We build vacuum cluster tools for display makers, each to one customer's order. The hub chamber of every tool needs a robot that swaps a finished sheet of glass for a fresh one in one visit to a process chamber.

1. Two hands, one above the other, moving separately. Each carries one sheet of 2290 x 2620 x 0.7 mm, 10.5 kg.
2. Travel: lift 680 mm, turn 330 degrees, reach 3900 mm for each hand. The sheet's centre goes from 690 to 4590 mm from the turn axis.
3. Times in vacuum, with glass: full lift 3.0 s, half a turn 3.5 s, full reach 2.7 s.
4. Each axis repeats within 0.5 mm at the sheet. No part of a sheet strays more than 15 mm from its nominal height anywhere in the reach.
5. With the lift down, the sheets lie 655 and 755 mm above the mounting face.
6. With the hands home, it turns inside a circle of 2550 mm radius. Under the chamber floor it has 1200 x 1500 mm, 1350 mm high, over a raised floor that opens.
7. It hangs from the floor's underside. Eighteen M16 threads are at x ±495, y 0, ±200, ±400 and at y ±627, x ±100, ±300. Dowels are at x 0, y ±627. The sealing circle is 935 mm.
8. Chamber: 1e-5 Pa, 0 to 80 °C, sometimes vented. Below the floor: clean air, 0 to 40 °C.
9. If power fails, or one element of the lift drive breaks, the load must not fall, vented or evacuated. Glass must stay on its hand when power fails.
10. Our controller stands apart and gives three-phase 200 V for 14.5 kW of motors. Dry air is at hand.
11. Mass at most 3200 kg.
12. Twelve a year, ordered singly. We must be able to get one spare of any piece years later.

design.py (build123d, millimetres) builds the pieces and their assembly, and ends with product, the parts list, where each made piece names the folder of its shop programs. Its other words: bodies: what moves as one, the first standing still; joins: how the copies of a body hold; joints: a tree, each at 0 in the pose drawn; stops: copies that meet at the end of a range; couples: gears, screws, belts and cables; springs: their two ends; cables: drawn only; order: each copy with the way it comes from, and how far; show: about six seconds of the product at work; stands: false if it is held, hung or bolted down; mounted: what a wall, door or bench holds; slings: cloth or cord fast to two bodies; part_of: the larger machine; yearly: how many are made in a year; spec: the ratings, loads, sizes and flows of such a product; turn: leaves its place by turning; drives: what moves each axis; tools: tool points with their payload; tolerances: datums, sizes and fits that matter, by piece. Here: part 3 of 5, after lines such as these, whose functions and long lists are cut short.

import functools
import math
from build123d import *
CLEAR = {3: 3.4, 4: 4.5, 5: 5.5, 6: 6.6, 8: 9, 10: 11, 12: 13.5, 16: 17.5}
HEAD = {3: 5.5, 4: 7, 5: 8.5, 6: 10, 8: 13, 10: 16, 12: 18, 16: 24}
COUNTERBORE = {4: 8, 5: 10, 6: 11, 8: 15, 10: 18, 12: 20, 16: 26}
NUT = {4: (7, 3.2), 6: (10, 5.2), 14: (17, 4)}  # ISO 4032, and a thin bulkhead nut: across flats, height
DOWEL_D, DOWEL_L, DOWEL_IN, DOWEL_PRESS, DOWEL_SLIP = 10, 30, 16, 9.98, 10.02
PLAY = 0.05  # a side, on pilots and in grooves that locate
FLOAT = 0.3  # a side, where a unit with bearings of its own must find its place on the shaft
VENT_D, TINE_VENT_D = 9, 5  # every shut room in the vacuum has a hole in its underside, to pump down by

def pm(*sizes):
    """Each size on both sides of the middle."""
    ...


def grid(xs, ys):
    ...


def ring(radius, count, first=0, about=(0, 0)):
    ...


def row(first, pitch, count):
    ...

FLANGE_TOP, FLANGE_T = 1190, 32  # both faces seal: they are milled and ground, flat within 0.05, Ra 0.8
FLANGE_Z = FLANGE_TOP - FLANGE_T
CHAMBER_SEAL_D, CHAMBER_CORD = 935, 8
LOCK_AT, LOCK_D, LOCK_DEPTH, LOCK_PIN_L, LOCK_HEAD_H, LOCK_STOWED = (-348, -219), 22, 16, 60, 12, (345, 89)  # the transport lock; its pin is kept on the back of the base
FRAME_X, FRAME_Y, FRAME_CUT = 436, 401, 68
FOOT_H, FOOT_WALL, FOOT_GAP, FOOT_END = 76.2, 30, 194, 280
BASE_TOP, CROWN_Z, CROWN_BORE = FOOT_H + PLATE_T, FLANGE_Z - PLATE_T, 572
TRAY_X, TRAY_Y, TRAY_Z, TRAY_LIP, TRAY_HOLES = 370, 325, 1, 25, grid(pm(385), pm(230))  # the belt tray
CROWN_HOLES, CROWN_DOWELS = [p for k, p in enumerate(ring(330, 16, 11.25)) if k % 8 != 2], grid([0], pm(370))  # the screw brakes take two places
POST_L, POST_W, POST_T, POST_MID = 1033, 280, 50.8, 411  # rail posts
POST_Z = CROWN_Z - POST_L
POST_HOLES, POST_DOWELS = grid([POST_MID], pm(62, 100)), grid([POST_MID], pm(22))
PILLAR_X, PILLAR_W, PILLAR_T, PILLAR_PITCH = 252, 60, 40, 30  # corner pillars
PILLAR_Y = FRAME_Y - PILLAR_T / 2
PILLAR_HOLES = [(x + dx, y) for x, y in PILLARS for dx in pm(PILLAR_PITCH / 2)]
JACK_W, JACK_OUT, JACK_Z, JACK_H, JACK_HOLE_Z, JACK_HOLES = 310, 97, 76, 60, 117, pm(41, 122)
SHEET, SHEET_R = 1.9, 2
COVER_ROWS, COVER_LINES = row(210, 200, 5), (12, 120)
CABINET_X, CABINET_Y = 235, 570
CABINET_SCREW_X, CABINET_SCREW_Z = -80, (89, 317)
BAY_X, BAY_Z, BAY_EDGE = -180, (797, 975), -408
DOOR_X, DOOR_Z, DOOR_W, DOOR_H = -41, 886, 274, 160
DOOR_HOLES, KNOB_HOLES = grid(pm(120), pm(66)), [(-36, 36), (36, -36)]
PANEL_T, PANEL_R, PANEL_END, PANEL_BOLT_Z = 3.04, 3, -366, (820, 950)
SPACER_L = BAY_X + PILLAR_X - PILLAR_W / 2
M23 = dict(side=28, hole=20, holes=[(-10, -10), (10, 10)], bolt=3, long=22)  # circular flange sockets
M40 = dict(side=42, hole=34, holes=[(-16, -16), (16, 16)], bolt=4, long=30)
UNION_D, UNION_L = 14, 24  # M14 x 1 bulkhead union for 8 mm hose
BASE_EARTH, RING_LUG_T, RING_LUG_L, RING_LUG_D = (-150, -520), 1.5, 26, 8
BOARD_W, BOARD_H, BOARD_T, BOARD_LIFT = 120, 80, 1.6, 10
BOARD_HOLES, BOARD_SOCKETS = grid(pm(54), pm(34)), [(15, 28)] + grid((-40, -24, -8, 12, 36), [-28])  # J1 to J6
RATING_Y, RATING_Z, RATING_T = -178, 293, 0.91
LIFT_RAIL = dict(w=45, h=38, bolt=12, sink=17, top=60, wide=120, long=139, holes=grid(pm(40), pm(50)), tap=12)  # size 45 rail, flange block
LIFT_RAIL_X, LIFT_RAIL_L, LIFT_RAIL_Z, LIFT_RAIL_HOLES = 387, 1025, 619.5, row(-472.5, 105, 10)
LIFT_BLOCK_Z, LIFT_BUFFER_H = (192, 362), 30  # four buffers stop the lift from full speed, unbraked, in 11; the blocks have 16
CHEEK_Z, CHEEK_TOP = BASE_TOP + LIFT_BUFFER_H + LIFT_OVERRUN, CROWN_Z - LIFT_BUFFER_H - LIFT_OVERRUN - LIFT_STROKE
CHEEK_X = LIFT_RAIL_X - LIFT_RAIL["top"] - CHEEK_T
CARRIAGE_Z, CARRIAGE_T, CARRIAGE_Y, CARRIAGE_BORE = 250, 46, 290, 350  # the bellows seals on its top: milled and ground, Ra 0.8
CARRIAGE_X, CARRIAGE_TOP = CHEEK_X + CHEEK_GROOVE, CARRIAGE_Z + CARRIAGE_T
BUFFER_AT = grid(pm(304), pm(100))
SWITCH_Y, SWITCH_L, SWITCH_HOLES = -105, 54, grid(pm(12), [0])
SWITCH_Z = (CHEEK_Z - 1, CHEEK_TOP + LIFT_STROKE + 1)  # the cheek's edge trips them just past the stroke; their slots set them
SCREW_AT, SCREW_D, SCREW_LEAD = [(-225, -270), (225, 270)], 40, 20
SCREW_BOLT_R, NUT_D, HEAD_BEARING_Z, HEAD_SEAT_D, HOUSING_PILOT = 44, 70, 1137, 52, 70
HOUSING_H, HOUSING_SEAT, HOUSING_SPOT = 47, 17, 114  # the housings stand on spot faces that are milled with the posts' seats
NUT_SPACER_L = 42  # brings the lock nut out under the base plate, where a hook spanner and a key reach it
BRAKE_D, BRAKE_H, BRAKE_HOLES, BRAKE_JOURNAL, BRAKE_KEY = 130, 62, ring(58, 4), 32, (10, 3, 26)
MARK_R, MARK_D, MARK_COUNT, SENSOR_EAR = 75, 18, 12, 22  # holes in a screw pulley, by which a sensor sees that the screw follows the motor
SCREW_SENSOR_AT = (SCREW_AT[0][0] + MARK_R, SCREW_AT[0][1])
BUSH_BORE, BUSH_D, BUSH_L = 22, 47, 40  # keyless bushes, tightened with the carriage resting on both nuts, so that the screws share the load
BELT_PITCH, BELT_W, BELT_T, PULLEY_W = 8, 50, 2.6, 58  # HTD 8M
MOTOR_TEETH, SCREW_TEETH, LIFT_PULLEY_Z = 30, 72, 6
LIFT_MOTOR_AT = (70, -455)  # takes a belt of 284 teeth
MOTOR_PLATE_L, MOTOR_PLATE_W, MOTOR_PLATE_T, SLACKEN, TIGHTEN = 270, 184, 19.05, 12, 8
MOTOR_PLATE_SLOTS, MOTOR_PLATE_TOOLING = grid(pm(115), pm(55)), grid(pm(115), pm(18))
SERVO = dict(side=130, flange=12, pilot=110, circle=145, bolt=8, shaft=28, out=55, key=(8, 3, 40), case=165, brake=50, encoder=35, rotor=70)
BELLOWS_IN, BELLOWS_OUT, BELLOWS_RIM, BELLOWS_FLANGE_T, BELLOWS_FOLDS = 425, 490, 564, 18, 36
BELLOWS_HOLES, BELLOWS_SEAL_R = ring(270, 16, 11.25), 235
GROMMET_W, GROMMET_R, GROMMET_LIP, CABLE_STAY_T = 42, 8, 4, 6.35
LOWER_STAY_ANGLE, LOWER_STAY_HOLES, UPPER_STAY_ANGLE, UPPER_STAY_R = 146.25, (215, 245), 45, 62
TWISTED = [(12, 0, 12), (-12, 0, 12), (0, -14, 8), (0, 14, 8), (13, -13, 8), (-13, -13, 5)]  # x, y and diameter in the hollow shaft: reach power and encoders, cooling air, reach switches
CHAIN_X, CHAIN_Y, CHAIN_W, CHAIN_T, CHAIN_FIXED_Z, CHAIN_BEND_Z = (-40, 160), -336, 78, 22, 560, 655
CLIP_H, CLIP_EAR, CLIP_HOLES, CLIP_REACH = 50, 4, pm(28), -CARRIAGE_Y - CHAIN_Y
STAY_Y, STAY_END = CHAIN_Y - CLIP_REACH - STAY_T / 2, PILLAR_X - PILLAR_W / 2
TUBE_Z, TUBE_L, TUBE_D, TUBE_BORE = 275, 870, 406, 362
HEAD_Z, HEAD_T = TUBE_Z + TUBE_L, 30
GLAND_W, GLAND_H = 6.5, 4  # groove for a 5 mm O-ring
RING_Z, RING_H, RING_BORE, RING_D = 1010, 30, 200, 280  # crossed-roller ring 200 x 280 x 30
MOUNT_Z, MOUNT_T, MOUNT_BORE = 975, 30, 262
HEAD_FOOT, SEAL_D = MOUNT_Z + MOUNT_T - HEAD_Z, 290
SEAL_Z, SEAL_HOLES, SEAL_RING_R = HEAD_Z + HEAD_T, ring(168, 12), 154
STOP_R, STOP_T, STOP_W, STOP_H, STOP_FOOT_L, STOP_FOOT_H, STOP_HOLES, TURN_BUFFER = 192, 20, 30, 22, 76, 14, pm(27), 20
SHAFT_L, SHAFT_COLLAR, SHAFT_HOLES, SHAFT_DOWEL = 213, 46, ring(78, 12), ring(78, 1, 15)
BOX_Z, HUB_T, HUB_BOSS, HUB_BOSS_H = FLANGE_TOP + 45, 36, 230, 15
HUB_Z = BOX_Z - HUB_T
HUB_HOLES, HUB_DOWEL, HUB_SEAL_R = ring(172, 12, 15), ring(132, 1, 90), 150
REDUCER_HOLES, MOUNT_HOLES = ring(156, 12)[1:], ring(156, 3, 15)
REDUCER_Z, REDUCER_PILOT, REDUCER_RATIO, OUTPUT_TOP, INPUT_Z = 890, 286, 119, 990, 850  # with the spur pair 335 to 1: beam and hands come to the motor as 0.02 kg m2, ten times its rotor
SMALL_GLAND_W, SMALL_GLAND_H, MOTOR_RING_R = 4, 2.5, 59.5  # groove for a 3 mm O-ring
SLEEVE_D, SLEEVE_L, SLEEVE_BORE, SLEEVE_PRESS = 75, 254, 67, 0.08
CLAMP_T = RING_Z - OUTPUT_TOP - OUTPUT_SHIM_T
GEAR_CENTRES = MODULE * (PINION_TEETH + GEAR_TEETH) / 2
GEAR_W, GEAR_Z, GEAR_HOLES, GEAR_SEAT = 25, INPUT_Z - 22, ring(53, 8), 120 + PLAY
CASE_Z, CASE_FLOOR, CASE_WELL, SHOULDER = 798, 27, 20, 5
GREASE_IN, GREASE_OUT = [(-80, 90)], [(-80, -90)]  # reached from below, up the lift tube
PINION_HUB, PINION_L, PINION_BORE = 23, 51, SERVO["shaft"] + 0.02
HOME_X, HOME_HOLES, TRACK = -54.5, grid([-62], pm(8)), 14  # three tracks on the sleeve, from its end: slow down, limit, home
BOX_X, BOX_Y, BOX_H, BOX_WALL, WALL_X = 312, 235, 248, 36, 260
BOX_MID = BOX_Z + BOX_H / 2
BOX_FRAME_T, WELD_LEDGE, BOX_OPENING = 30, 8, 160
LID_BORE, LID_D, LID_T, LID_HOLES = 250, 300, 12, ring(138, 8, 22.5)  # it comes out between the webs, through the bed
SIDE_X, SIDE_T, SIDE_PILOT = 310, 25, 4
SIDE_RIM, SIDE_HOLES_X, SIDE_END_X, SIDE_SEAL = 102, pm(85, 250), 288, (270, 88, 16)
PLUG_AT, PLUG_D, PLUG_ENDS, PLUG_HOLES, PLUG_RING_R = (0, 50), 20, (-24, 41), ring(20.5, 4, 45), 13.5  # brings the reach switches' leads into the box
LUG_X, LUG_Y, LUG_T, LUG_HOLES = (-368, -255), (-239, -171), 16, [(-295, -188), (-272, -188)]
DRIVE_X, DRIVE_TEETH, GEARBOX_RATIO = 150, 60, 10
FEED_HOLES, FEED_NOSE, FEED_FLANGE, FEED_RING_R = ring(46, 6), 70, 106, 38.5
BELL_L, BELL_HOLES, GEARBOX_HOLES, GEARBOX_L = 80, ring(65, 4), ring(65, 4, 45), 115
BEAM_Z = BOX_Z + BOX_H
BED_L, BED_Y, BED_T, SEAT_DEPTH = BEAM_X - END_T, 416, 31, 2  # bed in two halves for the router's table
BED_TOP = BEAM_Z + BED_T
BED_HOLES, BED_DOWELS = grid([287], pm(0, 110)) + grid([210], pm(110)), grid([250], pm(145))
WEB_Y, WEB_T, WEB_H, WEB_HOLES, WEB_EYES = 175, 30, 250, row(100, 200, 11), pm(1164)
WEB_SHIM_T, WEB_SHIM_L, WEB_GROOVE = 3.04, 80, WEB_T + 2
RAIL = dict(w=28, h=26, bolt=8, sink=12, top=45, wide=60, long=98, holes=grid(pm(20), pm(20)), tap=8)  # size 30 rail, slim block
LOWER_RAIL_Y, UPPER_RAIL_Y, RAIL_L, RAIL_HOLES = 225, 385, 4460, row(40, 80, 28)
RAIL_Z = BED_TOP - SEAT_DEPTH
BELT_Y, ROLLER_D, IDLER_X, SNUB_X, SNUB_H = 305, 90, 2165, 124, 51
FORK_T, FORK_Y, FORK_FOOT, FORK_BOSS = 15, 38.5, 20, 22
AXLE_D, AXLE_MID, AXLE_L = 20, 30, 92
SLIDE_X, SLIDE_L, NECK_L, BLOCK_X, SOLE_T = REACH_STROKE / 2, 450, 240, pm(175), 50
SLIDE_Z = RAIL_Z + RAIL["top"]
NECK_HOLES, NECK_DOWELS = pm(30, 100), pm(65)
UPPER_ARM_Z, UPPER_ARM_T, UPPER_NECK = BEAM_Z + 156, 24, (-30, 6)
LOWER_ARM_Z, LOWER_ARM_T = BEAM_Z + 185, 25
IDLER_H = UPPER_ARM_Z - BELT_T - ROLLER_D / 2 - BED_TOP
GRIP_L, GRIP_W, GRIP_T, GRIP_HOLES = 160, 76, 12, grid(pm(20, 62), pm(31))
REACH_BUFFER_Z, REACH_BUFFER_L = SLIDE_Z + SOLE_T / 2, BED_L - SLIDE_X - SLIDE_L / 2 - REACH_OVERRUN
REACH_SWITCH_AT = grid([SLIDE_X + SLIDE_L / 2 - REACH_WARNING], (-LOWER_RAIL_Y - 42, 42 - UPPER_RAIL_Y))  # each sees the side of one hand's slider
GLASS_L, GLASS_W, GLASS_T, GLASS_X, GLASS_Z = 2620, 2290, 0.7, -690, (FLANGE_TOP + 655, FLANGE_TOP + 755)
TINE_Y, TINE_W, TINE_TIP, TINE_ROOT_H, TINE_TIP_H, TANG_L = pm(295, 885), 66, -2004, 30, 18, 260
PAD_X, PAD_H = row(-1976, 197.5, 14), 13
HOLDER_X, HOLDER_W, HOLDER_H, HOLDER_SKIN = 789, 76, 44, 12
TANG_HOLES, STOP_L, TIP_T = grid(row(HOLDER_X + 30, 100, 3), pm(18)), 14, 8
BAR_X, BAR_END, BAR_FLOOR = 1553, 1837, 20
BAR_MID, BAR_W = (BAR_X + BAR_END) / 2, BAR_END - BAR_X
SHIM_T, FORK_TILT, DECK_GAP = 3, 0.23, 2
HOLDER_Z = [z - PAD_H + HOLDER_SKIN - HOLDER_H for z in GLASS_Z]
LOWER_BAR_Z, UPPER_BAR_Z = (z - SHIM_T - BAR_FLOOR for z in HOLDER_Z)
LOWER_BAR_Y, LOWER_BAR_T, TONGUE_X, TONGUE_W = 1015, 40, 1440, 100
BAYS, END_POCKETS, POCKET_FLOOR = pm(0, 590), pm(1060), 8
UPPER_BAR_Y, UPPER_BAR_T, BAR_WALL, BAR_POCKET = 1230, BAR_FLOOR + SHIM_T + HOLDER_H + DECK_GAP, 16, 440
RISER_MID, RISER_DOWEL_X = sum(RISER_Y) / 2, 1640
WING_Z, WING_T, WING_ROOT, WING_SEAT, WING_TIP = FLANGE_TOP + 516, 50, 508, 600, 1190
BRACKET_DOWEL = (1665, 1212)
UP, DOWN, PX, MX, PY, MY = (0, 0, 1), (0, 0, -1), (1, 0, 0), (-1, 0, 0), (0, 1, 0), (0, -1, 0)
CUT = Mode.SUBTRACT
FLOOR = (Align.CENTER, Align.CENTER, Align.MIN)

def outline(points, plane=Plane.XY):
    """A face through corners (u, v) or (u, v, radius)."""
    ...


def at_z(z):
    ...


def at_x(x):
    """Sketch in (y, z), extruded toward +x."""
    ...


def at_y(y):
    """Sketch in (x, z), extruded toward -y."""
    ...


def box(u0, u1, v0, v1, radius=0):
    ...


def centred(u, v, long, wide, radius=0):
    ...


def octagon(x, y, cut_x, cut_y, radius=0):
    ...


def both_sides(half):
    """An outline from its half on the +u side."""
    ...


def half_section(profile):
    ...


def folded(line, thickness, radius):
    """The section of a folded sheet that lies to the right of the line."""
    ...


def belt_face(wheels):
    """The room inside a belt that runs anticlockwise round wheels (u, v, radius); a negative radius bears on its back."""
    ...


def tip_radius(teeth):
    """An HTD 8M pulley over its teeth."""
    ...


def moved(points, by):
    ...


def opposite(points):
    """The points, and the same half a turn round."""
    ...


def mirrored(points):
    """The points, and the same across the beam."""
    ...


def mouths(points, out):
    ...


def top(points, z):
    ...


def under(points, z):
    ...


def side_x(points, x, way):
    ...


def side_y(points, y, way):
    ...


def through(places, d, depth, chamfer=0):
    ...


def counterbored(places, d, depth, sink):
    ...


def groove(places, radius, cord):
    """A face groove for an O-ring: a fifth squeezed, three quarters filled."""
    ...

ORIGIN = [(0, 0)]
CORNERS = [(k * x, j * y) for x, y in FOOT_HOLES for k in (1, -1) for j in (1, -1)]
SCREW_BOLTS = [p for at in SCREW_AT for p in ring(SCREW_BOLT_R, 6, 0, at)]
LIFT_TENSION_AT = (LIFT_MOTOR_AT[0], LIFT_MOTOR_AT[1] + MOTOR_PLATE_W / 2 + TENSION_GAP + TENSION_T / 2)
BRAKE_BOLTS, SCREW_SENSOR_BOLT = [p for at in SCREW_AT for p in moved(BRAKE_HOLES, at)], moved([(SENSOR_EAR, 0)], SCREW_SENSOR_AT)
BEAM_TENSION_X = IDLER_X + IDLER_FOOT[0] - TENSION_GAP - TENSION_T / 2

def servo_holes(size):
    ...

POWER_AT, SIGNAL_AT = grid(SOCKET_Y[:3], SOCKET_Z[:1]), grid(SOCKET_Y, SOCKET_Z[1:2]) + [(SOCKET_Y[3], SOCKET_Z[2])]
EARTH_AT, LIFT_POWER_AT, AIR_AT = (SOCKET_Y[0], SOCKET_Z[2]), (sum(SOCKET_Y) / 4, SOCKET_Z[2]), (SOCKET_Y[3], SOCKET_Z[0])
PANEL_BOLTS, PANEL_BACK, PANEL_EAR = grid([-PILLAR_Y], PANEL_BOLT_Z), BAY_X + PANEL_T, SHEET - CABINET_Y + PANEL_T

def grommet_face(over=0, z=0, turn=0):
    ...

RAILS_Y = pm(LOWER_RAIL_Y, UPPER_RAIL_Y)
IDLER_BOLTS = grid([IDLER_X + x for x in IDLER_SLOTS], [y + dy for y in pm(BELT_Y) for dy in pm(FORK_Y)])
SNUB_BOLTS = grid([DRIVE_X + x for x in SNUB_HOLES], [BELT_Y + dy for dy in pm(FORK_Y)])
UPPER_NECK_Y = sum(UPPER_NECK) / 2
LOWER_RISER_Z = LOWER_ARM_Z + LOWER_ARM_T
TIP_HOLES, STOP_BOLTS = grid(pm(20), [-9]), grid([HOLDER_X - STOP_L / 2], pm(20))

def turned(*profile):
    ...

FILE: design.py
def pad():
    return turned((0, -9), (3, -9, 0.6), (3, 0), (22, 0), (22, 5, 1), (13, 5), (13, PAD_H, 0.5), (0, PAD_H))


def dowel():
    return turned((0, 0), (DOWEL_D / 2, 0, 1), (DOWEL_D / 2, DOWEL_L, 1), (0, DOWEL_L))


@functools.cache
def o_ring(bore_d, cord):
    with BuildPart() as part:
        Torus((bore_d + cord) / 2, cord / 2)
    return part.part


def side_ring():
    """A 5 mm O-ring as it lies in the side plate's groove."""
    x, y, radius = SIDE_SEAL
    path = outline(centred(0, 0, 2 * x, 2 * y, radius)).outer_wire()
    with BuildPart() as part:
        with BuildSketch(Plane(path @ 0, z_dir=path % 0)):
            Circle(2.5)
        sweep(path=path)
    return part.part


def buffer(d, high, stud):
    return turned((0, -10), (stud / 2, -10), (stud / 2, 0), (d / 2, 0), (d / 2, high, 3), (0, high))


def rail_section(size, gap=0):
    w, h = size["w"], size["h"]
    return both_sides([(w / 2 + gap, 0), (w / 2 + gap, 0.35 * h), (0.38 * w + gap, 0.5 * h), (0.38 * w + gap, 0.62 * h), (w / 2 + gap, 0.75 * h), (w / 2 + gap, h + gap)])


def rail(size, length, holes):
    with BuildPart() as part:
        extrude(outline(rail_section(size), at_x(-length / 2)), length)
        counterbored(top(grid(holes, [0]), size["h"]), size["bolt"], size["h"], size["sink"])
    return part.part


def runner_block(size):
    long, wide, high, clear = size["long"], size["wide"], size["top"], size["h"] / 4
    with BuildPart() as part:
        extrude(outline(box(-wide / 2, wide / 2, clear, high), at_x(-0.36 * long)), 0.72 * long)
        extrude(outline(box(-size["w"], size["w"], clear, high - 2), at_x(-long / 2)), long)
        extrude(outline(rail_section(size, PLAY), at_x(-long / 2)), long, mode=CUT)
        through(top(size["holes"], high), size["tap"], 1.5 * size["tap"])
    return part.part


def key_on(radius, key, z):
    """A parallel key (width, height over the shaft, length) on the +x side, from z up."""
    return outline(box(0, radius + key[1], -key[0] / 2, key[0] / 2), at_z(z))


def keyway(radius, key, z):
    return outline(box(0, radius + key[1] + 0.3, -key[0] / 2, key[0] / 2), at_z(z))


def servo_case(s):
    """Flange at z = 0, shaft toward +z, power plug toward +x."""
    half = s["side"] / 2
    with BuildPart() as part:
        extrude(outline(octagon(half, half, 0.16 * half, 0.16 * half), at_z(-s["flange"])), s["flange"])
        extrude(outline(octagon(half, half, 0.66 * half, 0.66 * half), at_z(-s["case"])), s["case"] - s["flange"])
        Cylinder(s["pilot"] / 2, 3, align=FLOOR)
        with Locations(*mouths([(half, 0, 30 - s["case"])], PX)):
            Cylinder(13, 22, align=FLOOR)
        revolve(half_section([(0, 3), (s["shaft"] / 2 + 3 + PLAY, 3), (s["shaft"] / 2 + 3 + PLAY, -24), (s["rotor"] / 2 + 0.8, -24), (s["rotor"] / 2 + 0.8, 19 - s["case"]),
                              (12 + PLAY, 19 - s["case"]), (12 + PLAY, -s["case"]), (0, -s["case"])]), Axis.Z, mode=CUT)
        through(top(servo_holes(s), 0), CLEAR[s["bolt"]], s["flange"])
    return part.part


def servo_brake(s):
    r, z0, z1 = 0.46 * s["side"], -s["case"] - s["brake"], -s["case"]
    return turned((13, z0), (r, z0, 2), (r, z1), (13, z1), (13, z1 - 8), (r - 12, z1 - 8), (r - 12, z1 - 16), (13, z1 - 16))


def servo_encoder(s):
    z1 = -s["case"] - s["brake"]
    z0 = z1 - s["encoder"]
    with BuildPart() as part:
        revolve(half_section([(0, z0), (48, z0, 3), (48, z1), (30, z1), (30, z1 - 14), (0, z1 - 14)]), Axis.Z)
        with Locations(*mouths([(44, 0, (z0 + z1) / 2)], PX)):
            Cylinder(10, 26, align=FLOOR)
    return part.part


def servo_rotor(s):
    """Shaft with its key, magnet drum, brake disc and code disc."""
    r, drum, back, end = s["shaft"] / 2, s["rotor"] / 2, -s["case"], -s["case"] - s["brake"]
    disc = 0.46 * s["side"] - 14
    with BuildPart() as part:
        revolve(half_section([(0, s["out"]), (r, s["out"], 0.5), (r, SHOULDER), (r + 3, SHOULDER), (r + 3, -24.1), (drum, -24.1), (drum, back + 19.1), (12, back + 19.1), (12, back - 8.3),
                              (disc, back - 8.3), (disc, back - 15.7), (12, back - 15.7), (12, end - 6), (26, end - 6), (26, end - 8), (0, end - 8)]), Axis.Z)
        extrude(key_on(r, s["key"], s["out"] - 4 - s["key"][2]), s["key"][2])
        through(top(ORIGIN, s["out"]), 8, 22)
    return part.part


def pulley(teeth, bore_d, key=None, recess=0, hub=0, marks=()):
    tip = tip_radius(teeth)
    with BuildPart() as part:
        with BuildSketch(at_z(3)):
            Circle(tip)
            with PolarLocations(tip - 0.8, teeth):
                Circle(2.6, mode=CUT)
        extrude(amount=PULLEY_W - 6)
        with Locations((0, 0, 0), (0, 0, PULLEY_W - 3)):
            Cylinder(tip + 5, 3, align=FLOOR)
        if hub:
            with Locations((0, 0, PULLEY_W)):
                Cylinder(32, hub, align=FLOOR)
            through(side_x([(0, PULLEY_W + hub / 2)], -32, -1), 6, 14)
        if recess:
            through(under(ORIGIN, 0), 1.4 * tip, recess)
        through(under(ORIGIN, 0), bore_d, PULLEY_W + hub)
        if key:
            extrude(keyway(bore_d / 2, key, 0), PULLEY_W + hub, mode=CUT)
        if marks:
            through(under(marks, 0), MARK_D, PULLEY_W)
    return part.part


def belt(wheels):
    with BuildPart() as part:
        extrude(belt_face([(u, v, r + BELT_T) for u, v, r in wheels]), BELT_W / 2, both=True)
        extrude(belt_face(wheels), BELT_W / 2, both=True, mode=CUT)
    return part.part


END_KEY, RECESS = (8, 3, 32), 14
SCREW_SHOULDER = LIFT_PULLEY_Z + PULLEY_W
THRUST_Z, LOCK_NUT_H = POST_Z + HOUSING_SEAT, 9


def ball_screw():
    end, journal, neck = SCREW_SHOULDER - BUSH_L - 2, CROWN_Z - BRAKE_H - 8, HEAD_BEARING_Z + 15
    with BuildPart() as part:
        revolve(half_section([(0, end), (BUSH_BORE / 2, end, 0.5), (BUSH_BORE / 2, SCREW_SHOULDER), (15, SCREW_SHOULDER, 0.5), (15, THRUST_Z + 30), (SCREW_D / 2, THRUST_Z + 30), (SCREW_D / 2, journal),
                              (BRAKE_JOURNAL / 2, journal), (BRAKE_JOURNAL / 2, HEAD_BEARING_Z, 0.5), (12.5, HEAD_BEARING_Z), (12.5, neck + 4, 1), (0, neck + 4)]), Axis.Z)
        extrude(key_on(BRAKE_JOURNAL / 2, BRAKE_KEY, CROWN_Z - 4 - BRAKE_KEY[2]), BRAKE_KEY[2])
    return part.part


def pulley_bush():
    """Its screws draw two slit taper rings together; the rings are drawn as one"""
    with BuildPart() as part:
        revolve(half_section([(BUSH_BORE / 2, -BUSH_L, 0.5), (BUSH_D / 2, -BUSH_L, 0.5), (BUSH_D / 2, 0, 0.5), (BUSH_BORE / 2, 0, 0.5)]), Axis.Z)
        extrude(outline(box(0, BUSH_D, -0.75, 0.75)), -BUSH_L, mode=CUT)
        with Locations(*under(ring(17.5, 6, 30), -BUSH_L)):
            Cylinder(HEAD[6] / 2, 6, align=FLOOR)
    return part.part


def screw_brake_case():
    """Springs press its armature on the disc, and 24 V lifts it; z = 0 is its flange's face."""
    with BuildPart() as part:
        revolve(half_section([(23, 0), (BRAKE_D / 2, 0, 1), (BRAKE_D / 2, -BRAKE_H, 2), (23, -BRAKE_H), (23, -18), (51, -18), (51, -10), (23, -10)]), Axis.Z)
        through(top(BRAKE_HOLES, 0), CLEAR[6], BRAKE_H)
    return part.part


def screw_brake_disc():
    with BuildPart() as part:
        revolve(half_section([(BRAKE_JOURNAL / 2, -2, 0.5), (22.9, -2), (22.9, -10.1), (50, -10.1), (50, -17.9), (22.9, -17.9), (22.9, -32), (BRAKE_JOURNAL / 2, -32, 0.5)]), Axis.Z)
        extrude(keyway(BRAKE_JOURNAL / 2, BRAKE_KEY, -32), 32, mode=CUT)
    return part.part


def screw_sensor():
    with BuildPart() as part:
        with BuildSketch():
            with Locations((SENSOR_EAR / 2, 0)):
                SlotCenterToCenter(SENSOR_EAR, 24)
        extrude(amount=6)
        revolve(half_section([(0, -36), (MARK_D / 2, -36, 1), (MARK_D / 2, 18, 2), (0, 18)]), Axis.Z)
        through(top([(SENSOR_EAR, 0)], 6), CLEAR[6], 6)
    return part.part


def ball_nut():
    with BuildPart() as part:
        revolve(half_section([(SCREW_D / 2 + PLAY, -100), (NUT_D / 2, -100, 1), (NUT_D / 2, 0), (55, 0), (55, 18, 1), (SCREW_D / 2 + PLAY, 18)]), Axis.Z)
        through(top(ring(SCREW_BOLT_R, 6), 18), CLEAR[8], 18)
    return part.part


def lock_nut():
    with BuildPart() as part:
        revolve(half_section([(15, 0), (22.5, 0, 0.5), (22.5, LOCK_NUT_H, 1.5), (15, LOCK_NUT_H)]), Axis.Z)
        with PolarLocations(22.5, 4):
            Box(4, 5, LOCK_NUT_H, align=FLOOR, mode=CUT)
    return part.part


def bellows():  # drawn with fewer and thicker leaves than it has
    long, inner, outer = FLANGE_Z - CARRIAGE_TOP - 2 * BELLOWS_FLANGE_T, BELLOWS_IN / 2, BELLOWS_OUT / 2
    line = [((inner, outer - 3)[k % 2], long * k / (2 * BELLOWS_FOLDS)) for k in range(2 * BELLOWS_FOLDS + 1)]
    return turned(*line, *[(r + 3, z) for r, z in line[::-1]])


def bellows_flange():
    with BuildPart() as part:
        revolve(half_section([(BELLOWS_IN / 2 - 2, 0), (BELLOWS_RIM / 2, 0, 1), (BELLOWS_RIM / 2, BELLOWS_FLANGE_T, 1), (BELLOWS_IN / 2 - 2, BELLOWS_FLANGE_T)]), Axis.Z)
        groove(under(ORIGIN, 0), BELLOWS_SEAL_R, 5)
        through(under(BELLOWS_HOLES, 0), CLEAR[8], BELLOWS_FLANGE_T)
    return part.part


def cable_chain():  # its support links are left out
    """From the fixed end up, over, and down to the carriage; z = 0 is the floor, y = 0 the chain's middle."""
    moving, fixed = CHAIN_X
    radius, half = (fixed - moving) / 2, CHAIN_W / 2
    band = lambda t: folded([(fixed - t / 2, CHAIN_FIXED_Z), (fixed - t / 2, CHAIN_BEND_Z + radius - t / 2), (moving + t / 2, CHAIN_BEND_Z + radius - t / 2), (moving + t / 2, CARRIAGE_Z)], t, radius - t / 2)
    with BuildPart() as part:
        extrude(outline(band(CHAIN_T), at_y(half)), CHAIN_W)
        extrude(outline(band(CHAIN_T - 2), at_y(half - 1)), CHAIN_W - 2, mode=CUT)
    return part.part


def chain_clip():
    with BuildPart() as part:
        extrude(outline(centred(0, 0, CHAIN_T + 12, 2 * (CLIP_REACH - CLIP_EAR))), CLIP_H)
        extrude(outline(box(-38, 38, CLIP_REACH - CLIP_EAR, CLIP_REACH)), CLIP_H)
        extrude(outline(centred(0, 0, CHAIN_T, CHAIN_W)), CLIP_H, mode=CUT)
        through(side_y(grid(CLIP_HOLES, [CLIP_H / 2]), CLIP_REACH, 1), CLEAR[6], CLIP_EAR)
    return part.part


def limit_switch():
    with BuildPart() as part:
        extrude(outline(centred(0, 0, 40, 20, 3)), SWITCH_L)
        for wide, deep in ((CLEAR[5], SWITCH_L), (COUNTERBORE[5], 14)):
            with BuildSketch(at_z(SWITCH_L)):
                with Locations(*SWITCH_HOLES):
                    SlotCenterToCenter(4, wide, rotation=90)
            extrude(amount=-deep, mode=CUT)
    return part.part


def home_sensor():
    with BuildPart() as part:
        extrude(outline(centred(HOME_X, 0, 32, 26, 2), at_z(-3 * TRACK)), 3 * TRACK)
        through(top(HOME_HOLES, 0), CLEAR[4], 3 * TRACK)
    return part.part


def grease_nipple():
    with BuildPart() as part:
        revolve(half_section([(0, -6), (3, -6, 0.6), (3, 3), (2.2, 6), (3.2, 8), (2, 10), (0, 10)]), Axis.Z)
        extrude(outline(ring(7 / math.sqrt(3), 6)), 3)
    return part.part


def drain_plug():
    with BuildPart() as part:
        revolve(half_section([(0, -10), (5, -10, 0.6), (5, 0), (8, 0), (8, 4, 0.5), (0, 4)]), Axis.Z)
        extrude(outline(ring(5 / math.sqrt(3), 6), at_z(-1)), 5, mode=CUT)
    return part.part


def air_union():
    with BuildPart() as part:
        extrude(outline(ring(NUT[UNION_D][0] / math.sqrt(3), 6)), 5)
        revolve(half_section([(0, -UNION_L), (UNION_D / 2, -UNION_L, 0.6), (UNION_D / 2, 12, 1), (0, 12)]), Axis.Z)
        through(top(ORIGIN, 12), 8, 12 + UNION_L)
    return part.part


def signal_feedthrough():
    """Pins sealed in glass; z = 0 is its flange's face, +z the vacuum."""
    back, tip = PLUG_ENDS
    with BuildPart() as part:
        revolve(half_section([(0, tip), (PLUG_D / 2, tip, 1), (PLUG_D / 2, 0), (26, 0), (26, -8, 0.5), (PLUG_D / 2, -8), (PLUG_D / 2, back, 1), (0, back)]), Axis.Z)
        groove(top(ORIGIN, 0), PLUG_RING_R, 3)
        through(top(PLUG_HOLES, 0), CLEAR[4], 8)
    return part.part


def socket(size):
    """Flange socket with a coding key; the plug's side is +z."""
    r, long = size["hole"] / 2, size["long"]
    with BuildPart() as part:
        extrude(outline(centred(0, 0, size["side"], size["side"], 3)), 3)
        revolve(half_section([(0, -long), (r - 0.2, -long, 1), (r - 0.2, 0), (r + 0.5, 0), (r + 0.5, long, 0.5), (r - 1.5, long), (r - 1.5, 9), (0, 9)]), Axis.Z)
        extrude(outline(box(r - 3, r - 1, -1, 1), at_z(9)), long - 10)
        through(top(size["holes"], 3), CLEAR[size["bolt"]], 3)
    return part.part


def ring_lug():
    """Its eye lies on z = 0, and its barrel points to +x."""
    with BuildPart() as part:
        extrude(outline([(-6, -6, 5.9), (6, -6, 3), (12, -2.5), (12, 2.5), (6, 6, 3), (-6, 6, 5.9)]), RING_LUG_T)
        with Locations(*mouths([(11, 0, RING_LUG_D / 2 + 0.2)], PX)):
            Cylinder(RING_LUG_D / 2, RING_LUG_L - 11, align=FLOOR)
        through(top(ORIGIN, RING_LUG_T), 6.4, RING_LUG_T)
    return part.part


def grommet():
    with BuildPart() as part:
        loft([grommet_face(-0.5, -GROMMET_LIP), grommet_face(0.8)])
        extrude(grommet_face(), CABLE_STAY_T)
        extrude(grommet_face(3, CABLE_STAY_T), GROMMET_LIP)
        for x, y, d in TWISTED:
            through(under([(x, y)], -GROMMET_LIP), d, CABLE_STAY_T + 2 * GROMMET_LIP)
    return part.part


def earth_terminal():
    with BuildPart() as part:
        extrude(outline(centred(0, 0, 40, 30, 3)), 18)
        counterbored(top(ORIGIN, 18), 6, 18, 10)
    return part.part


def cable_saddle():
    with BuildPart() as part:
        extrude(outline(centred(0, 0, 40, 16, 3)), 14)
        through(under(ORIGIN, 0), 5, 12)
    return part.part


def turn_seal_housing():
    """Hollow-shaft magnetic fluid seal: a bearing at each end, and four pole rings between the magnets."""
    poles = [p for z in row(-66, 15, 4) for p in ((118, z), (112.1, z), (112.1, z + 7), (118, z + 7))]
    with BuildPart() as part:
        revolve(half_section([(112.05, 20), (180, 20, 1), (180, 0), (SEAL_D / 2, 0), (SEAL_D / 2, -95, 1), (112.05, -95), (112.05, -74), (118, -74), *poles, (118, -4), (112.05, -4)]), Axis.Z)
        groove(under(ORIGIN, 0), SEAL_RING_R, 5)
        counterbored(top(SEAL_HOLES, 20), 8, 20, 9)
    return part.part


SEAL_FOOT = RING_Z + SHAFT_COLLAR - SEAL_Z

def turn_seal_sleeve():
    r = RING_BORE / 2
    with BuildPart() as part:
        revolve(half_section([(r, SEAL_FOOT, 1), (122, SEAL_FOOT), (122, -95.1), (112, -95.1), (112, 20.1), (116, 20.1), (116, 22.5), (r, 22.5), (r, 10), (r + GLAND_H, 10),
                              (r + GLAND_H, 10 - GLAND_W), (r, 10 - GLAND_W)]), Axis.Z)
        through([m for k in (1, -1) for m in side_x([(0, SEAL_FOOT + 12)], k * 122, k)], 8, 23)
    return part.part


def roller_ring(outer):
    race = [(120, 5), (130, 15), (120, 25)]
    if outer:
        return turned((120 + PLAY, 0), (RING_D / 2, 0, 1), (RING_D / 2, RING_H, 1), (120 + PLAY, RING_H), *[(r + PLAY, z) for r, z in race[::-1]])
    return turned((RING_BORE / 2, 0, 1), (120, 0), *race, (120, RING_H), (RING_BORE / 2, RING_H, 1))


def reducer_case():
    high = MOUNT_Z - REDUCER_Z
    with BuildPart() as part:
        revolve(half_section([(115.1, -10), (REDUCER_PILOT / 2, -10, 1), (REDUCER_PILOT / 2, 0), (170, 0, 1), (170, high, 1), (MOUNT_BORE / 2 - FLOAT, high), (MOUNT_BORE / 2 - FLOAT, high + 8, 1),
                              (115.1, high + 8), (115.1, 60.1), (125.1, 60.1), (125.1, 24.9), (115.1, 24.9)]), Axis.Z)
        revolve(outline(centred(REDUCER_PILOT / 2, -5, 2 * SMALL_GLAND_H, SMALL_GLAND_W), Plane.XZ), Axis.Z, mode=CUT)
        through(under(REDUCER_HOLES, 0), CLEAR[12], high)
    return part.part


def reducer_output():
    high = OUTPUT_TOP - REDUCER_Z
    with BuildPart() as part:
        revolve(half_section([(60.05, -10), (115, -10), (115, 25), (125, 25), (125, 60), (115, 60), (115, high, 1), (62, high, 0.5), (62, 60.1), (66.1, 60.1), (66.1, 24.9), (60.05, 24.9)]), Axis.Z)
        counterbored(under(SHAFT_HOLES, -10), 12, high + 10, 13)
    return part.part


def reducer_input():
    foot = INPUT_Z - REDUCER_Z
    with BuildPart() as part:
        revolve(half_section([(46, foot), (60, foot, 0.5), (60, 25), (66, 25), (66, 60), (60, 60), (60, 94), (46, 94)]), Axis.Z)
        through(under(GEAR_HOLES, foot), 6, 16)
    return part.part


def feedthrough_housing():
    """Solid-shaft magnetic fluid seal; z = 0 is its flange's face, +z the vacuum."""
    poles = [p for z in (-6, 10) for p in ((25, z), (20.1, z), (20.1, z + 8), (25, z + 8))]
    with BuildPart() as part:
        revolve(half_section([(20.05, 40), (FEED_NOSE / 2 - PLAY / 2, 40, 1), (FEED_NOSE / 2 - PLAY / 2, 0), (FEED_FLANGE / 2, 0), (FEED_FLANGE / 2, -14, 0.5), (38, -14), (38, -68, 1), (24.05, -68), (24.05, -9.9), (25, -9.9), *poles,
                              (25, 24), (20.05, 24)]), Axis.Z)
        groove(top(ORIGIN, 0), FEED_RING_R, 3)
        through(top(FEED_HOLES, 0), CLEAR[6], 14)
    return part.part


PULLEY_SEAT = BELT_Y - PULLEY_W / 2 - BOX_Y + SIDE_PILOT
FEED_END, OUTPUT_KEY = PULLEY_SEAT + PULLEY_W - RECESS - 0.5, (10, 3, 40)


def feedthrough_shaft():
    with BuildPart() as part:
        revolve(half_section([(0, FEED_END), (15, FEED_END, 0.5), (15, PULLEY_SEAT), (22, PULLEY_SEAT), (22, 40.1), (20, 40.1), (20, -10), (24, -10), (24, -72),
                              (16 + PLAY, -72, 0.5), (16 + PLAY, -20), (0, -20)]), Axis.Z)
        extrude(key_on(15, END_KEY, PULLEY_SEAT + 5), END_KEY[2])
        extrude(keyway(16, OUTPUT_KEY, -72), 52, mode=CUT)
        through(top(ORIGIN, FEED_END), 8, 22)
    return part.part


def gearbox_case():
    """Output flange at z = 0, motor face at z = -GEARBOX_L."""
    with BuildPart() as part:
        extrude(outline(octagon(58, 58, 8, 8), at_z(-12)), 12)
        revolve(half_section([(0, 6), (55, 6, 1), (55, -GEARBOX_L), (0, -GEARBOX_L)]), Axis.Z)
        extrude(outline(octagon(65, 65, 6, 6), at_z(-GEARBOX_L)), 26)
        revolve(half_section([(0, 6), (20.05, 6), (20.05, -19.9), (42.1, -19.9), (42.1, -50.1), (22.05, -50.1), (22.05, -69.9), (28.1, -69.9), (28.1, -82.1), (22.05, -82.1),
                              (22.05, 4 - GEARBOX_L), (55.02, 4 - GEARBOX_L), (55.02, -GEARBOX_L), (0, -GEARBOX_L)]), Axis.Z, mode=CUT)
        through(top(GEARBOX_HOLES, 0), CLEAR[8], 12)
        through(under(servo_holes(SERVO), -GEARBOX_L), 8, 22)
    return part.part


def gearbox_output():
    with BuildPart() as part:
        revolve(half_section([(0, 56), (16, 56, 1), (16, 7), (20, 7), (20, -20), (42, -20), (42, -50), (0, -50)]), Axis.Z)
        extrude(key_on(16, OUTPUT_KEY, 12), OUTPUT_KEY[2])
    return part.part


def gearbox_input():
    foot = SHOULDER + 1 - GEARBOX_L
    with BuildPart() as part:
        revolve(half_section([(0, -50.2), (22, -50.2), (22, -70), (28, -70), (28, -82), (22, -82), (22, foot), (14, foot, 0.5), (14, foot + 52), (0, foot + 52)]), Axis.Z)
        extrude(keyway(14, SERVO["key"], foot), 52, mode=CUT)
    return part.part


def tine():
    """Hollow carbon fork tine, two vented cells, with bonded inserts; z = 0 is its top."""
    end, half = HOLDER_X + TANG_L, TINE_W / 2
    with BuildPart() as part:
        extrude(outline([(TINE_TIP, 0), (TINE_TIP, -TINE_TIP_H), (HOLDER_X, -TINE_ROOT_H), (end, -TINE_ROOT_H), (end, 0)], at_y(half)), TINE_W)
        cell = [(TINE_TIP + 20, -3), (TINE_TIP + 20, 3 - TINE_TIP_H), (HOLDER_X - 30, 3.2 - TINE_ROOT_H), (HOLDER_X - 30, -3)]
        extrude([outline(cell, at_y(y)) for y in (half - 3, -6)], half - 9, mode=CUT)
        through(under(grid([HOLDER_X - 50], pm(18)), -TINE_ROOT_H), TINE_VENT_D, TINE_ROOT_H / 2)
        through(top(grid(PAD_X, [0]), 0), 6, 11)
        through(top(TANG_HOLES, 0), 8, 20)
        through(top(STOP_BOLTS, 0) + side_x(TIP_HOLES, TINE_TIP, -1), 4, 11)
    return part.part


def glass():
    with BuildPart() as part:
        Box(GLASS_L, GLASS_W, GLASS_T, align=FLOOR)
    return part.part


# ================================================================ where each copy stands
def at(x=0, y=0, z=0):
    return Location((x, y, z))


def facing(origin, x_dir, z_dir):
    return Location(Plane(origin, x_dir, z_dir))


def twice(places):
    """The places, and the same half a turn round the column."""
    return places + [Rotation(0, 0, 180) * p for p in places]


def within(outer, inner):
    return [o * i for o in outer for i in inner]


def standing(points, z):
    return [at(x, y, z) for x, y in points]


TURNED_OVER = Rotation(180, 0, 0)
COVER_X, COVER_Y = FRAME_X + SHEET, FRAME_Y + SHEET
LIFT_MOTOR = [facing((*LIFT_MOTOR_AT, BASE_TOP + MOTOR_PLATE_T), MX, DOWN)]
TURN_MOTOR = [facing((GEAR_CENTRES, 0, CASE_Z), MY, UP)]
SIDE_PLATES = twice([facing((0, BOX_Y - SIDE_PILOT, BOX_MID), MX, PY)])
DRIVES = within(SIDE_PLATES, [at(-DRIVE_X)])
GEARBOXES = within(DRIVES, [at(z=-BELL_L)])
REACH_MOTORS = within(GEARBOXES, [at(z=-GEARBOX_L)])
SERVOS = TURN_MOTOR + REACH_MOTORS
LIFT_RAILS = twice([facing((LIFT_RAIL_X, 0, LIFT_RAIL_Z), UP, MX)])
SWITCHES = [facing((FRAME_X - POST_T, SWITCH_Y, z), MY, MX) for z in SWITCH_Z]
DOOR = [facing((DOOR_X, -CABINET_Y, DOOR_Z), PX, MY)]
*SMALL_SOCKETS, LIFT_SOCKET = [facing((BAY_X, y, z), PY, MX) * Rotation(0, 0, 90) for y, z in POWER_AT + SIGNAL_AT + [LIFT_POWER_AT]]
EARTH_LUGS = [facing((PANEL_BACK, *EARTH_AT), UP, PX), at(*BASE_EARTH, BASE_TOP)]
LOWER_STAY_Z, UPPER_STAY_Z = CARRIAGE_Z - CABLE_STAY_T, BOX_Z + HUB_BOSS_H
WHEELS = [(IDLER_X, BED_TOP + IDLER_H), (-IDLER_X, BED_TOP + IDLER_H)] + [(DRIVE_X + x, BED_TOP + SNUB_H) for x in pm(SNUB_X)]
ROLLERS = twice([facing((x, BELT_Y, z), PX, MY) for x, z in WHEELS])
BEARING_SEATS = within(ROLLERS, [at(z=AXLE_MID / 2), TURNED_OVER * at(z=AXLE_MID / 2)])
TENSIONERS = [at(*LIFT_TENSION_AT, BASE_TOP) * Rotation(0, 0, -90)] + twice([at(BEAM_TENSION_X, BELT_Y, BED_TOP)])
CLIPS = [at(CHAIN_X[0], CHAIN_Y, CARRIAGE_Z), at(CHAIN_X[1], CHAIN_Y, CHAIN_FIXED_Z) * Rotation(0, 0, 180)]
CARRIAGES = [at(SLIDE_X), at(SLIDE_X) * Rotation(0, 0, 180)]  # +y side, -y side
LOWER_SLIDERS, UPPER_SLIDERS = (within(CARRIAGES, [at(0, y, SLIDE_Z)]) for y in (LOWER_RAIL_Y, UPPER_RAIL_Y))
LOWER_ARMS, UPPER_ARMS = (within(CARRIAGES, [at(z=z)]) for z in (LOWER_ARM_Z, UPPER_ARM_Z))
FORKS = [at(BAR_X, 0, z) * Rotation(0, FORK_TILT, 0) * at(-BAR_X) for z in HOLDER_Z]
HOLDERS, SHEETS = within(FORKS, standing(grid([0], TINE_Y), 0)), within(FORKS, [at(GLASS_X, 0, HOLDER_H - HOLDER_SKIN + PAD_H)])
PLUGS, REACH_SWITCHES = within(SIDE_PLATES, [at(*PLUG_AT)]), twice(standing(REACH_SWITCH_AT, BED_TOP))
TURN_STOP, TURN_DOG = [at(z=SEAL_Z - STOP_FOOT_H) * Rotation(0, 0, 180)], [at(z=HUB_Z + STOP_FOOT_H) * TURNED_OVER]
AIR_UNION, STOWED_PIN = side_x([AIR_AT], BAY_X, -1), side_y([LOCK_STOWED], FRAME_Y, 1)
TINES = within(HOLDERS, [at(z=HOLDER_H - HOLDER_SKIN)])
LIFT_BELT = [(*LIFT_MOTOR_AT, tip_radius(MOTOR_TEETH))] + [(*p, tip_radius(SCREW_TEETH)) for p in SCREW_AT[::-1]]
REACH_BELT = [(*WHEELS[0], ROLLER_D / 2), (*WHEELS[1], ROLLER_D / 2), (*WHEELS[2], -ROLLER_D / 2 - BELT_T), (DRIVE_X, BOX_MID, tip_radius(DRIVE_TEETH)), (*WHEELS[3], -ROLLER_D / 2 - BELT_T)]
THRUST = standing(SCREW_AT, THRUST_Z) + standing(SCREW_AT, THRUST_Z + 15)
END_WASHERS = within(DRIVES, [at(z=FEED_END + 0.5)]) + within(TURN_MOTOR, [at(z=SHOULDER + PINION_L)])
WASHER_T, RING_SINK = 4, 1.4  # a 5 mm cord's middle lies this far under the face
PLATE_WASHERS, REDUCER_WASHERS = top(moved(MOTOR_PLATE_SLOTS, LIFT_MOTOR_AT), BASE_TOP + MOTOR_PLATE_T), under(REDUCER_HOLES, CASE_Z)
FORK_WASHERS = top(opposite(IDLER_BOLTS + SNUB_BOLTS), BED_TOP + FORK_FOOT)
WING_TOP = WING_Z + WING_T
UPPER_BAR_TOP, LOWER_BAR_TOP = UPPER_BAR_Z + UPPER_BAR_T, LOWER_BAR_Z + LOWER_BAR_T

AT = {
    "Flange": [at(z=FLANGE_Z)], "Base plate": [at(z=FOOT_H)], "Crown plate": [at(z=CROWN_Z)],
    "Corner foot": twice([at(), at(z=FOOT_H) * TURNED_OVER]), "Jack foot": twice([at(FRAME_X, 0, JACK_Z)]), "Belt tray": [at()],
    "Rail post": twice([at(POST_MID, 0, POST_Z)]), "Pillar": twice(standing(grid(pm(PILLAR_X), [-PILLAR_Y]), POST_Z)),
    "Right cover": twice([at()]), "Left cover": twice([at()]), "Back cover": [facing((0, COVER_Y, 0), MX, PY)],
    "Cabinet": [at()], "Side panel": [at(SHEET - CABINET_X)], "Socket panel": [at()], "Door": DOOR, "Knob": within(DOOR, [at(z=SHEET)]),
    "Knob plate": within(DOOR, [at(z=-PANEL_T)]), "Lock pin": STOWED_PIN, "Air union": AIR_UNION, "Union nut": within(AIR_UNION, under(ORIGIN, -PANEL_T)),
    "Rating plate": [facing((-COVER_X, RATING_Y, RATING_Z), MY, MX)],
    "Standoff": within(DOOR, under(BOARD_HOLES, SHEET)), "Sensor board": within(DOOR, [at(z=SHEET - BOARD_LIFT) * Rotation(0, 180, 0)]),
    "Power socket": SMALL_SOCKETS[:3], "Signal socket": SMALL_SOCKETS[3:], "Lift socket": [LIFT_SOCKET], "Socket nut": within([LIFT_SOCKET], under(M40["holes"], -PANEL_T)),
    "Panel spacer": side_x(PANEL_BOLTS, BAY_X - SPACER_L, 1), "Earth lug": EARTH_LUGS, "Earth nut": within(EARTH_LUGS[:1], [at(z=RING_LUG_T)]),
    "Door nut": within(DOOR, under(DOOR_HOLES[:2], -SHEET - PANEL_T) + under(DOOR_HOLES[2:], -SHEET)),
    "Earth terminal": [facing((BAY_X, *EARTH_AT), PY, MX)], "Cable saddle": [facing((CABINET_SCREW_X, SHEET - CABINET_Y, CABINET_SCREW_Z[1]), PX, PY)],
    "Chamber seal": [at(z=FLANGE_TOP - RING_SINK * CHAMBER_CORD / 5)],
    "Lift rail": LIFT_RAILS, "Lift block": within(LIFT_RAILS, [at(z - LIFT_RAIL_Z) for z in LIFT_BLOCK_Z]),
    "Lift buffer": top(BUFFER_AT, BASE_TOP) + under(BUFFER_AT, CROWN_Z), "Limit switch": SWITCHES,
    "Screw housing": standing(SCREW_AT, POST_Z), "Housing cap": standing(SCREW_AT, POST_Z + HOUSING_H),
    "Thrust inner ring": THRUST, "Thrust outer ring": THRUST, "Nut spacer": standing(SCREW_AT, THRUST_Z - NUT_SPACER_L),
    "Lock nut": standing(SCREW_AT, THRUST_Z - NUT_SPACER_L - LOCK_NUT_H), "Pulley bush": standing(SCREW_AT, SCREW_SHOULDER),
    "Screw brake case": standing(SCREW_AT, CROWN_Z), "Screw brake disc": standing(SCREW_AT, CROWN_Z), "Screw sensor": standing([SCREW_SENSOR_AT], BASE_TOP),
    "Head inner ring": standing(SCREW_AT, HEAD_BEARING_Z), "Head outer ring": standing(SCREW_AT, HEAD_BEARING_Z),
    "Ball screw": standing(SCREW_AT, 0), "Ball nut": standing(SCREW_AT, CARRIAGE_TOP),
    "Screw pulley": standing(SCREW_AT, LIFT_PULLEY_Z), "Motor pulley": [at(*LIFT_MOTOR_AT, LIFT_PULLEY_Z) * Rotation(0, 0, 180)],
    "Lift belt": [at(z=LIFT_PULLEY_Z + PULLEY_W / 2)], "End washer": END_WASHERS,
    "Motor plate": [at(*LIFT_MOTOR_AT, BASE_TOP)], "Plate washer": PLATE_WASHERS, "Tension block": TENSIONERS,
    "Lift servo case": LIFT_MOTOR, "Lift servo rotor": LIFT_MOTOR, "Lift servo brake": LIFT_MOTOR, "Lift servo encoder": LIFT_MOTOR,
    "Carriage plate": [at(z=CARRIAGE_Z)], "Carriage cheek": twice([at(CHEEK_X, 0, CHEEK_Z)]),
    "Chain stay": [at(0, STAY_Y, CHAIN_FIXED_Z)], "Cable chain": [at(y=CHAIN_Y)], "Chain clip": CLIPS,
    "Lower cable stay": [at(z=LOWER_STAY_Z) * Rotation(0, 0, LOWER_STAY_ANGLE)], "Upper cable stay": [at(z=UPPER_STAY_Z) * Rotation(0, 0, UPPER_STAY_ANGLE)],
    "Grommet": [at(z=LOWER_STAY_Z), at(z=UPPER_STAY_Z)],
    "Bellows": [at(z=CARRIAGE_TOP + BELLOWS_FLANGE_T)], "Bellows flange": [at(z=CARRIAGE_TOP), at(z=FLANGE_Z) * TURNED_OVER],
    "Bellows seal": [at(z=CARRIAGE_TOP + RING_SINK), at(z=FLANGE_Z - RING_SINK)],
    "Lift tube": [at(z=TUBE_Z)], "Tube seal": [at(z=TUBE_Z + 8 + GLAND_W / 2)],
    "Turn head": [at(z=HEAD_Z)], "Head seal": [at(z=HEAD_Z - 17 + GLAND_W / 2)], "Turn stop": TURN_STOP, "Turn dog": TURN_DOG,
    "Turn buffer": [m for k in (1, -1) for m in side_y([(-STOP_R, SEAL_Z + STOP_H - TURN_BUFFER / 2)], k * STOP_W / 2, k)],
    "Turn seal housing": [at(z=SEAL_Z)], "Turn seal sleeve": [at(z=SEAL_Z)], "Housing seal": [at(z=SEAL_Z + RING_SINK)],
    "Sleeve seal": [at(z=SEAL_Z + 10 - GLAND_W / 2)], "Shaft seal": [at(z=RING_Z + 198 + GLAND_W / 2)],
    "Main outer ring": [at(z=RING_Z)], "Main inner ring": [at(z=RING_Z)], "Turn shaft": [at(z=RING_Z)], "Hub": [at(z=HUB_Z)],
    "Reducer mount": [at(z=MOUNT_Z)], "Output shim": [at(z=OUTPUT_TOP)], "Clamp ring": [at(z=RING_Z - CLAMP_T)], "Cable sleeve": [at(z=RING_Z - SLEEVE_L)],
    "Reducer case": [at(z=REDUCER_Z)], "Reducer output": [at(z=REDUCER_Z)], "Reducer input": [at(z=REDUCER_Z)],
    "Centre gear": [at(z=GEAR_Z)], "Turn pinion": within(TURN_MOTOR, [at(z=SHOULDER)]), "Gear case": [at(z=CASE_Z)],
    "Reducer seal": [at(z=REDUCER_Z - 5)], "Motor seal": within(TURN_MOTOR, [at(z=RING_SINK * 3 / 5)]), "Grease nipple": under(GREASE_IN, CASE_Z), "Drain plug": under(GREASE_OUT, CASE_Z),
    "Lip seal": [at(z=CASE_Z + CASE_WELL - 10)], "Home sensor": [at(z=CASE_Z)], "Reducer washer": REDUCER_WASHERS,
    "Turn servo case": TURN_MOTOR, "Turn servo rotor": TURN_MOTOR, "Turn servo brake": TURN_MOTOR, "Turn servo encoder": TURN_MOTOR,
    "Servo case": REACH_MOTORS, "Servo rotor": REACH_MOTORS, "Servo brake": REACH_MOTORS, "Servo encoder": REACH_MOTORS,
    "Box floor": [at(z=BOX_Z)], "Box roof": [at(z=BEAM_Z - BOX_WALL)], "Box wall": twice([at(WALL_X, 0, BOX_MID)]), "Hub seal": [at(z=BOX_Z + RING_SINK)],
    "Box frame": within(SIDE_PLATES, [at(z=SIDE_PILOT - BOX_FRAME_T)]), "Signal feedthrough": PLUGS, "Signal seal": within(PLUGS, [at(z=-RING_SINK * 3 / 5)]),
    "Box lid": [at(z=BEAM_Z - LID_T)], "Lid seal": [at(z=BEAM_Z - LID_T - 13 + GLAND_W / 2)], "Lock lug": [at(z=BOX_Z - LUG_T)],
    "Side plate": SIDE_PLATES, "Side seal": within(SIDE_PLATES, [at(z=SIDE_PILOT + RING_SINK)]), "Pulley guard": twice([at(z=BOX_Z)]),
    "Feedthrough housing": DRIVES, "Feedthrough shaft": DRIVES, "Feedthrough seal": within(DRIVES, [at(z=-RING_SINK * 3 / 5)]),
    "Bell": GEARBOXES, "Gearbox case": GEARBOXES, "Gearbox output": GEARBOXES, "Gearbox input": GEARBOXES,
    "Drive pulley": within(DRIVES, [at(z=PULLEY_SEAT + PULLEY_W) * TURNED_OVER]),
    "Bed": twice([at(z=BEAM_Z)]), "Web": standing(grid([0], pm(WEB_Y)), BED_TOP), "End plate": twice([at(BED_L, 0, BEAM_Z)]),
    "Web shim": twice(standing(grid(WEB_HOLES, pm(WEB_Y)), BED_TOP - WEB_SHIM_T)), "Rear roof": [at(z=BED_TOP + WEB_H)], "Front roof": [at(z=BED_TOP + WEB_H)], "Side skin": twice(standing(grid(pm(BED_L / 2), [0]), BEAM_Z)),
    "Reach rail": standing(grid([0], RAILS_Y), RAIL_Z), "Reach buffer": twice(side_x(grid(RAILS_Y, [REACH_BUFFER_Z]), BED_L, -1)), "Reach switch": REACH_SWITCHES,
    "Roller": ROLLERS, "Axle": ROLLERS, "Roller inner ring": BEARING_SEATS, "Roller outer ring": BEARING_SEATS,
    "Idler cheek": twice(standing(grid([IDLER_X], [y + dy for y in pm(BELT_Y) for dy in pm(FORK_Y)]), BED_TOP)),
    "Snub cheek": twice(standing(grid([DRIVE_X], [BELT_Y + dy for dy in pm(FORK_Y)]), BED_TOP)),
    "Fork washer": FORK_WASHERS, "Reach belt": twice([facing((0, BELT_Y, 0), PX, MY)]),
    "Reach block": within(LOWER_SLIDERS + UPPER_SLIDERS, [at(x, 0, -RAIL["top"]) for x in BLOCK_X]),
    "Lower slider": LOWER_SLIDERS, "Upper slider": UPPER_SLIDERS, "Lower arm": LOWER_ARMS, "Driven arm": UPPER_ARMS[:1], "Idle arm": UPPER_ARMS[1:],
    "Belt hanger": [at(SLIDE_X, -BELT_Y, UPPER_ARM_Z)], "Belt grip": standing(grid([SLIDE_X], pm(BELT_Y)), UPPER_ARM_Z - BELT_T - GRIP_T),
    "Lower riser": standing(grid([0], pm(RISER_MID)), LOWER_RISER_Z), "Upper riser": within(UPPER_ARMS, [at(z=UPPER_ARM_T)]),
    "Wing": [at(z=WING_Z), at(z=WING_TOP) * TURNED_OVER], "Right bracket": [at(z=WING_TOP)], "Left bracket": [at(z=WING_TOP)],
    "Lower crossbar": [at(z=LOWER_BAR_Z)], "Upper crossbar": [at(z=UPPER_BAR_Z)], "Deck": [at(z=UPPER_BAR_TOP)],
    "Shield": standing(grid([BAR_MID], BAYS), LOWER_BAR_TOP), "Sensor target": [at(BAR_X, 0, LOWER_BAR_Z)],
    "Lower shim": standing(grid([0], TINE_Y), LOWER_BAR_Z + BAR_FLOOR), "Upper shim": standing(grid([0], TINE_Y), UPPER_BAR_Z + BAR_FLOOR),
    "Tine holder": HOLDERS, "Tine": TINES, "Pad": within(TINES, standing(grid(PAD_X, [0]), 0)),
    "Tip stop": within(TINES, [at(TINE_TIP)]), "Rear stop": within(TINES, [at(HOLDER_X - STOP_L / 2)]),
    "Glass": SHEETS,
    "Post dowel": under(POST_DOWELS, POST_Z + DOWEL_IN - 1) + top(POST_DOWELS, CROWN_Z - DOWEL_IN + 1),
    "Crown dowel": top(CROWN_DOWELS, FLANGE_Z - DOWEL_IN + 1),
    "Hub dowel": top(SHAFT_DOWEL, RING_Z + SHAFT_L - DOWEL_IN + 1) + top(HUB_DOWEL, BOX_Z - DOWEL_IN + 1),
    "Bed dowel": top(opposite(BED_DOWELS), BEAM_Z - DOWEL_IN + 1),
    "Arm dowel": within(LOWER_SLIDERS, top(grid(NECK_DOWELS, [0]), LOWER_ARM_Z - SLIDE_Z - DOWEL_IN + 1)) + within(UPPER_SLIDERS, top(grid(NECK_DOWELS, [UPPER_NECK_Y]), UPPER_ARM_Z - SLIDE_Z - DOWEL_IN + 1)),
    "Crossbar dowel": top(mirrored([(RISER_DOWEL_X, -RISER_MID)]), LOWER_BAR_Z - DOWEL_IN + 1) + top(mirrored([BRACKET_DOWEL]), UPPER_BAR_Z - DOWEL_IN + 1),
}

CAP, BUTTON_HEAD, SUNK, SET = "ISO4762", "ISO7380", "ISO10642", "ISO4026"
SCREWS = {  # standard, thread, length, and the face that each head bears on
    "Foot screw": (CAP, 10, 45, top(CORNERS, BASE_TOP)),
    "Post foot screw": (CAP, 12, 40, under(opposite(POST_HOLES), FOOT_H)),
    "Post head screw": (CAP, 12, 30, top(opposite(POST_HOLES), FLANGE_Z - 13)),
    "Pillar foot screw": (CAP, 10, 40, under(PILLAR_HOLES, FOOT_H)),
    "Pillar head screw": (CAP, 10, 30, top(PILLAR_HOLES, FLANGE_Z - 11)),
    "Flange screw": (CAP, 10, 40, under(CROWN_HOLES, CROWN_Z)),
    "Jack foot screw": (CAP, 12, 100, twice(side_x(grid(JACK_HOLES, [JACK_HOLE_Z]), FRAME_X + JACK_OUT - 17, 1))),
    "Tray screw": (BUTTON_HEAD, 5, 12, under(TRAY_HOLES, FOOT_H - SHEET)),
    "Cover screw": (BUTTON_HEAD, 5, 12, twice(side_x(grid(pm(*COVER_LINES), COVER_ROWS), COVER_X, 1))),
    "Cabinet screw": (BUTTON_HEAD, 5, 12, twice(side_y(grid(pm(PILLAR_X), COVER_ROWS), -COVER_Y - SHEET, -1))),
    "Shelf screw": (BUTTON_HEAD, 5, 12, side_y(grid([CABINET_SCREW_X], CABINET_SCREW_Z), -CABINET_Y, -1)),
    "Door screw": (BUTTON_HEAD, 4, 10, within(DOOR, top(DOOR_HOLES, SHEET))),
    "Knob screw": (BUTTON_HEAD, 4, 12, within(DOOR, under(ORIGIN, -PANEL_T))),
    "Knob plate screw": (BUTTON_HEAD, 4, 6, within(DOOR, top(KNOB_HOLES, SHEET))),
    "Lock pin screw": (CAP, 8, 90, within(STOWED_PIN, [at(z=LOCK_PIN_L + LOCK_HEAD_H)])),
    "Board screw": (CAP, 3, 8, within(DOOR, under(BOARD_HOLES, SHEET - BOARD_LIFT - BOARD_T))),
    "Panel screw": (CAP, 6, 60, side_x(PANEL_BOLTS, PANEL_BACK, 1)),
    "Socket screw": (CAP, 3, 8, within(SMALL_SOCKETS, top(M23["holes"], 3))),
    "Lift socket screw": (CAP, 4, 12, within([LIFT_SOCKET], top(M40["holes"], 3))),
    "Earth screw": (CAP, 6, 20, side_x([EARTH_AT], BAY_X - 8, -1) + top([BASE_EARTH], BASE_TOP + RING_LUG_T)),
    "Lift rail screw": (CAP, 12, 40, within(LIFT_RAILS, top(grid(LIFT_RAIL_HOLES, [0]), LIFT_RAIL["h"] - LIFT_RAIL["sink"]))),
    "Switch screw": (CAP, 5, 50, within(SWITCHES, top(SWITCH_HOLES, SWITCH_L - 14))),
    "Housing screw": (CAP, 8, 75, top(SCREW_BOLTS, POST_Z + HOUSING_H + 10)),
    "Brake screw": (CAP, 6, 75, under(BRAKE_BOLTS, CROWN_Z - BRAKE_H)),
    "Screw sensor screw": (CAP, 6, 16, top(SCREW_SENSOR_BOLT, BASE_TOP + 6)),
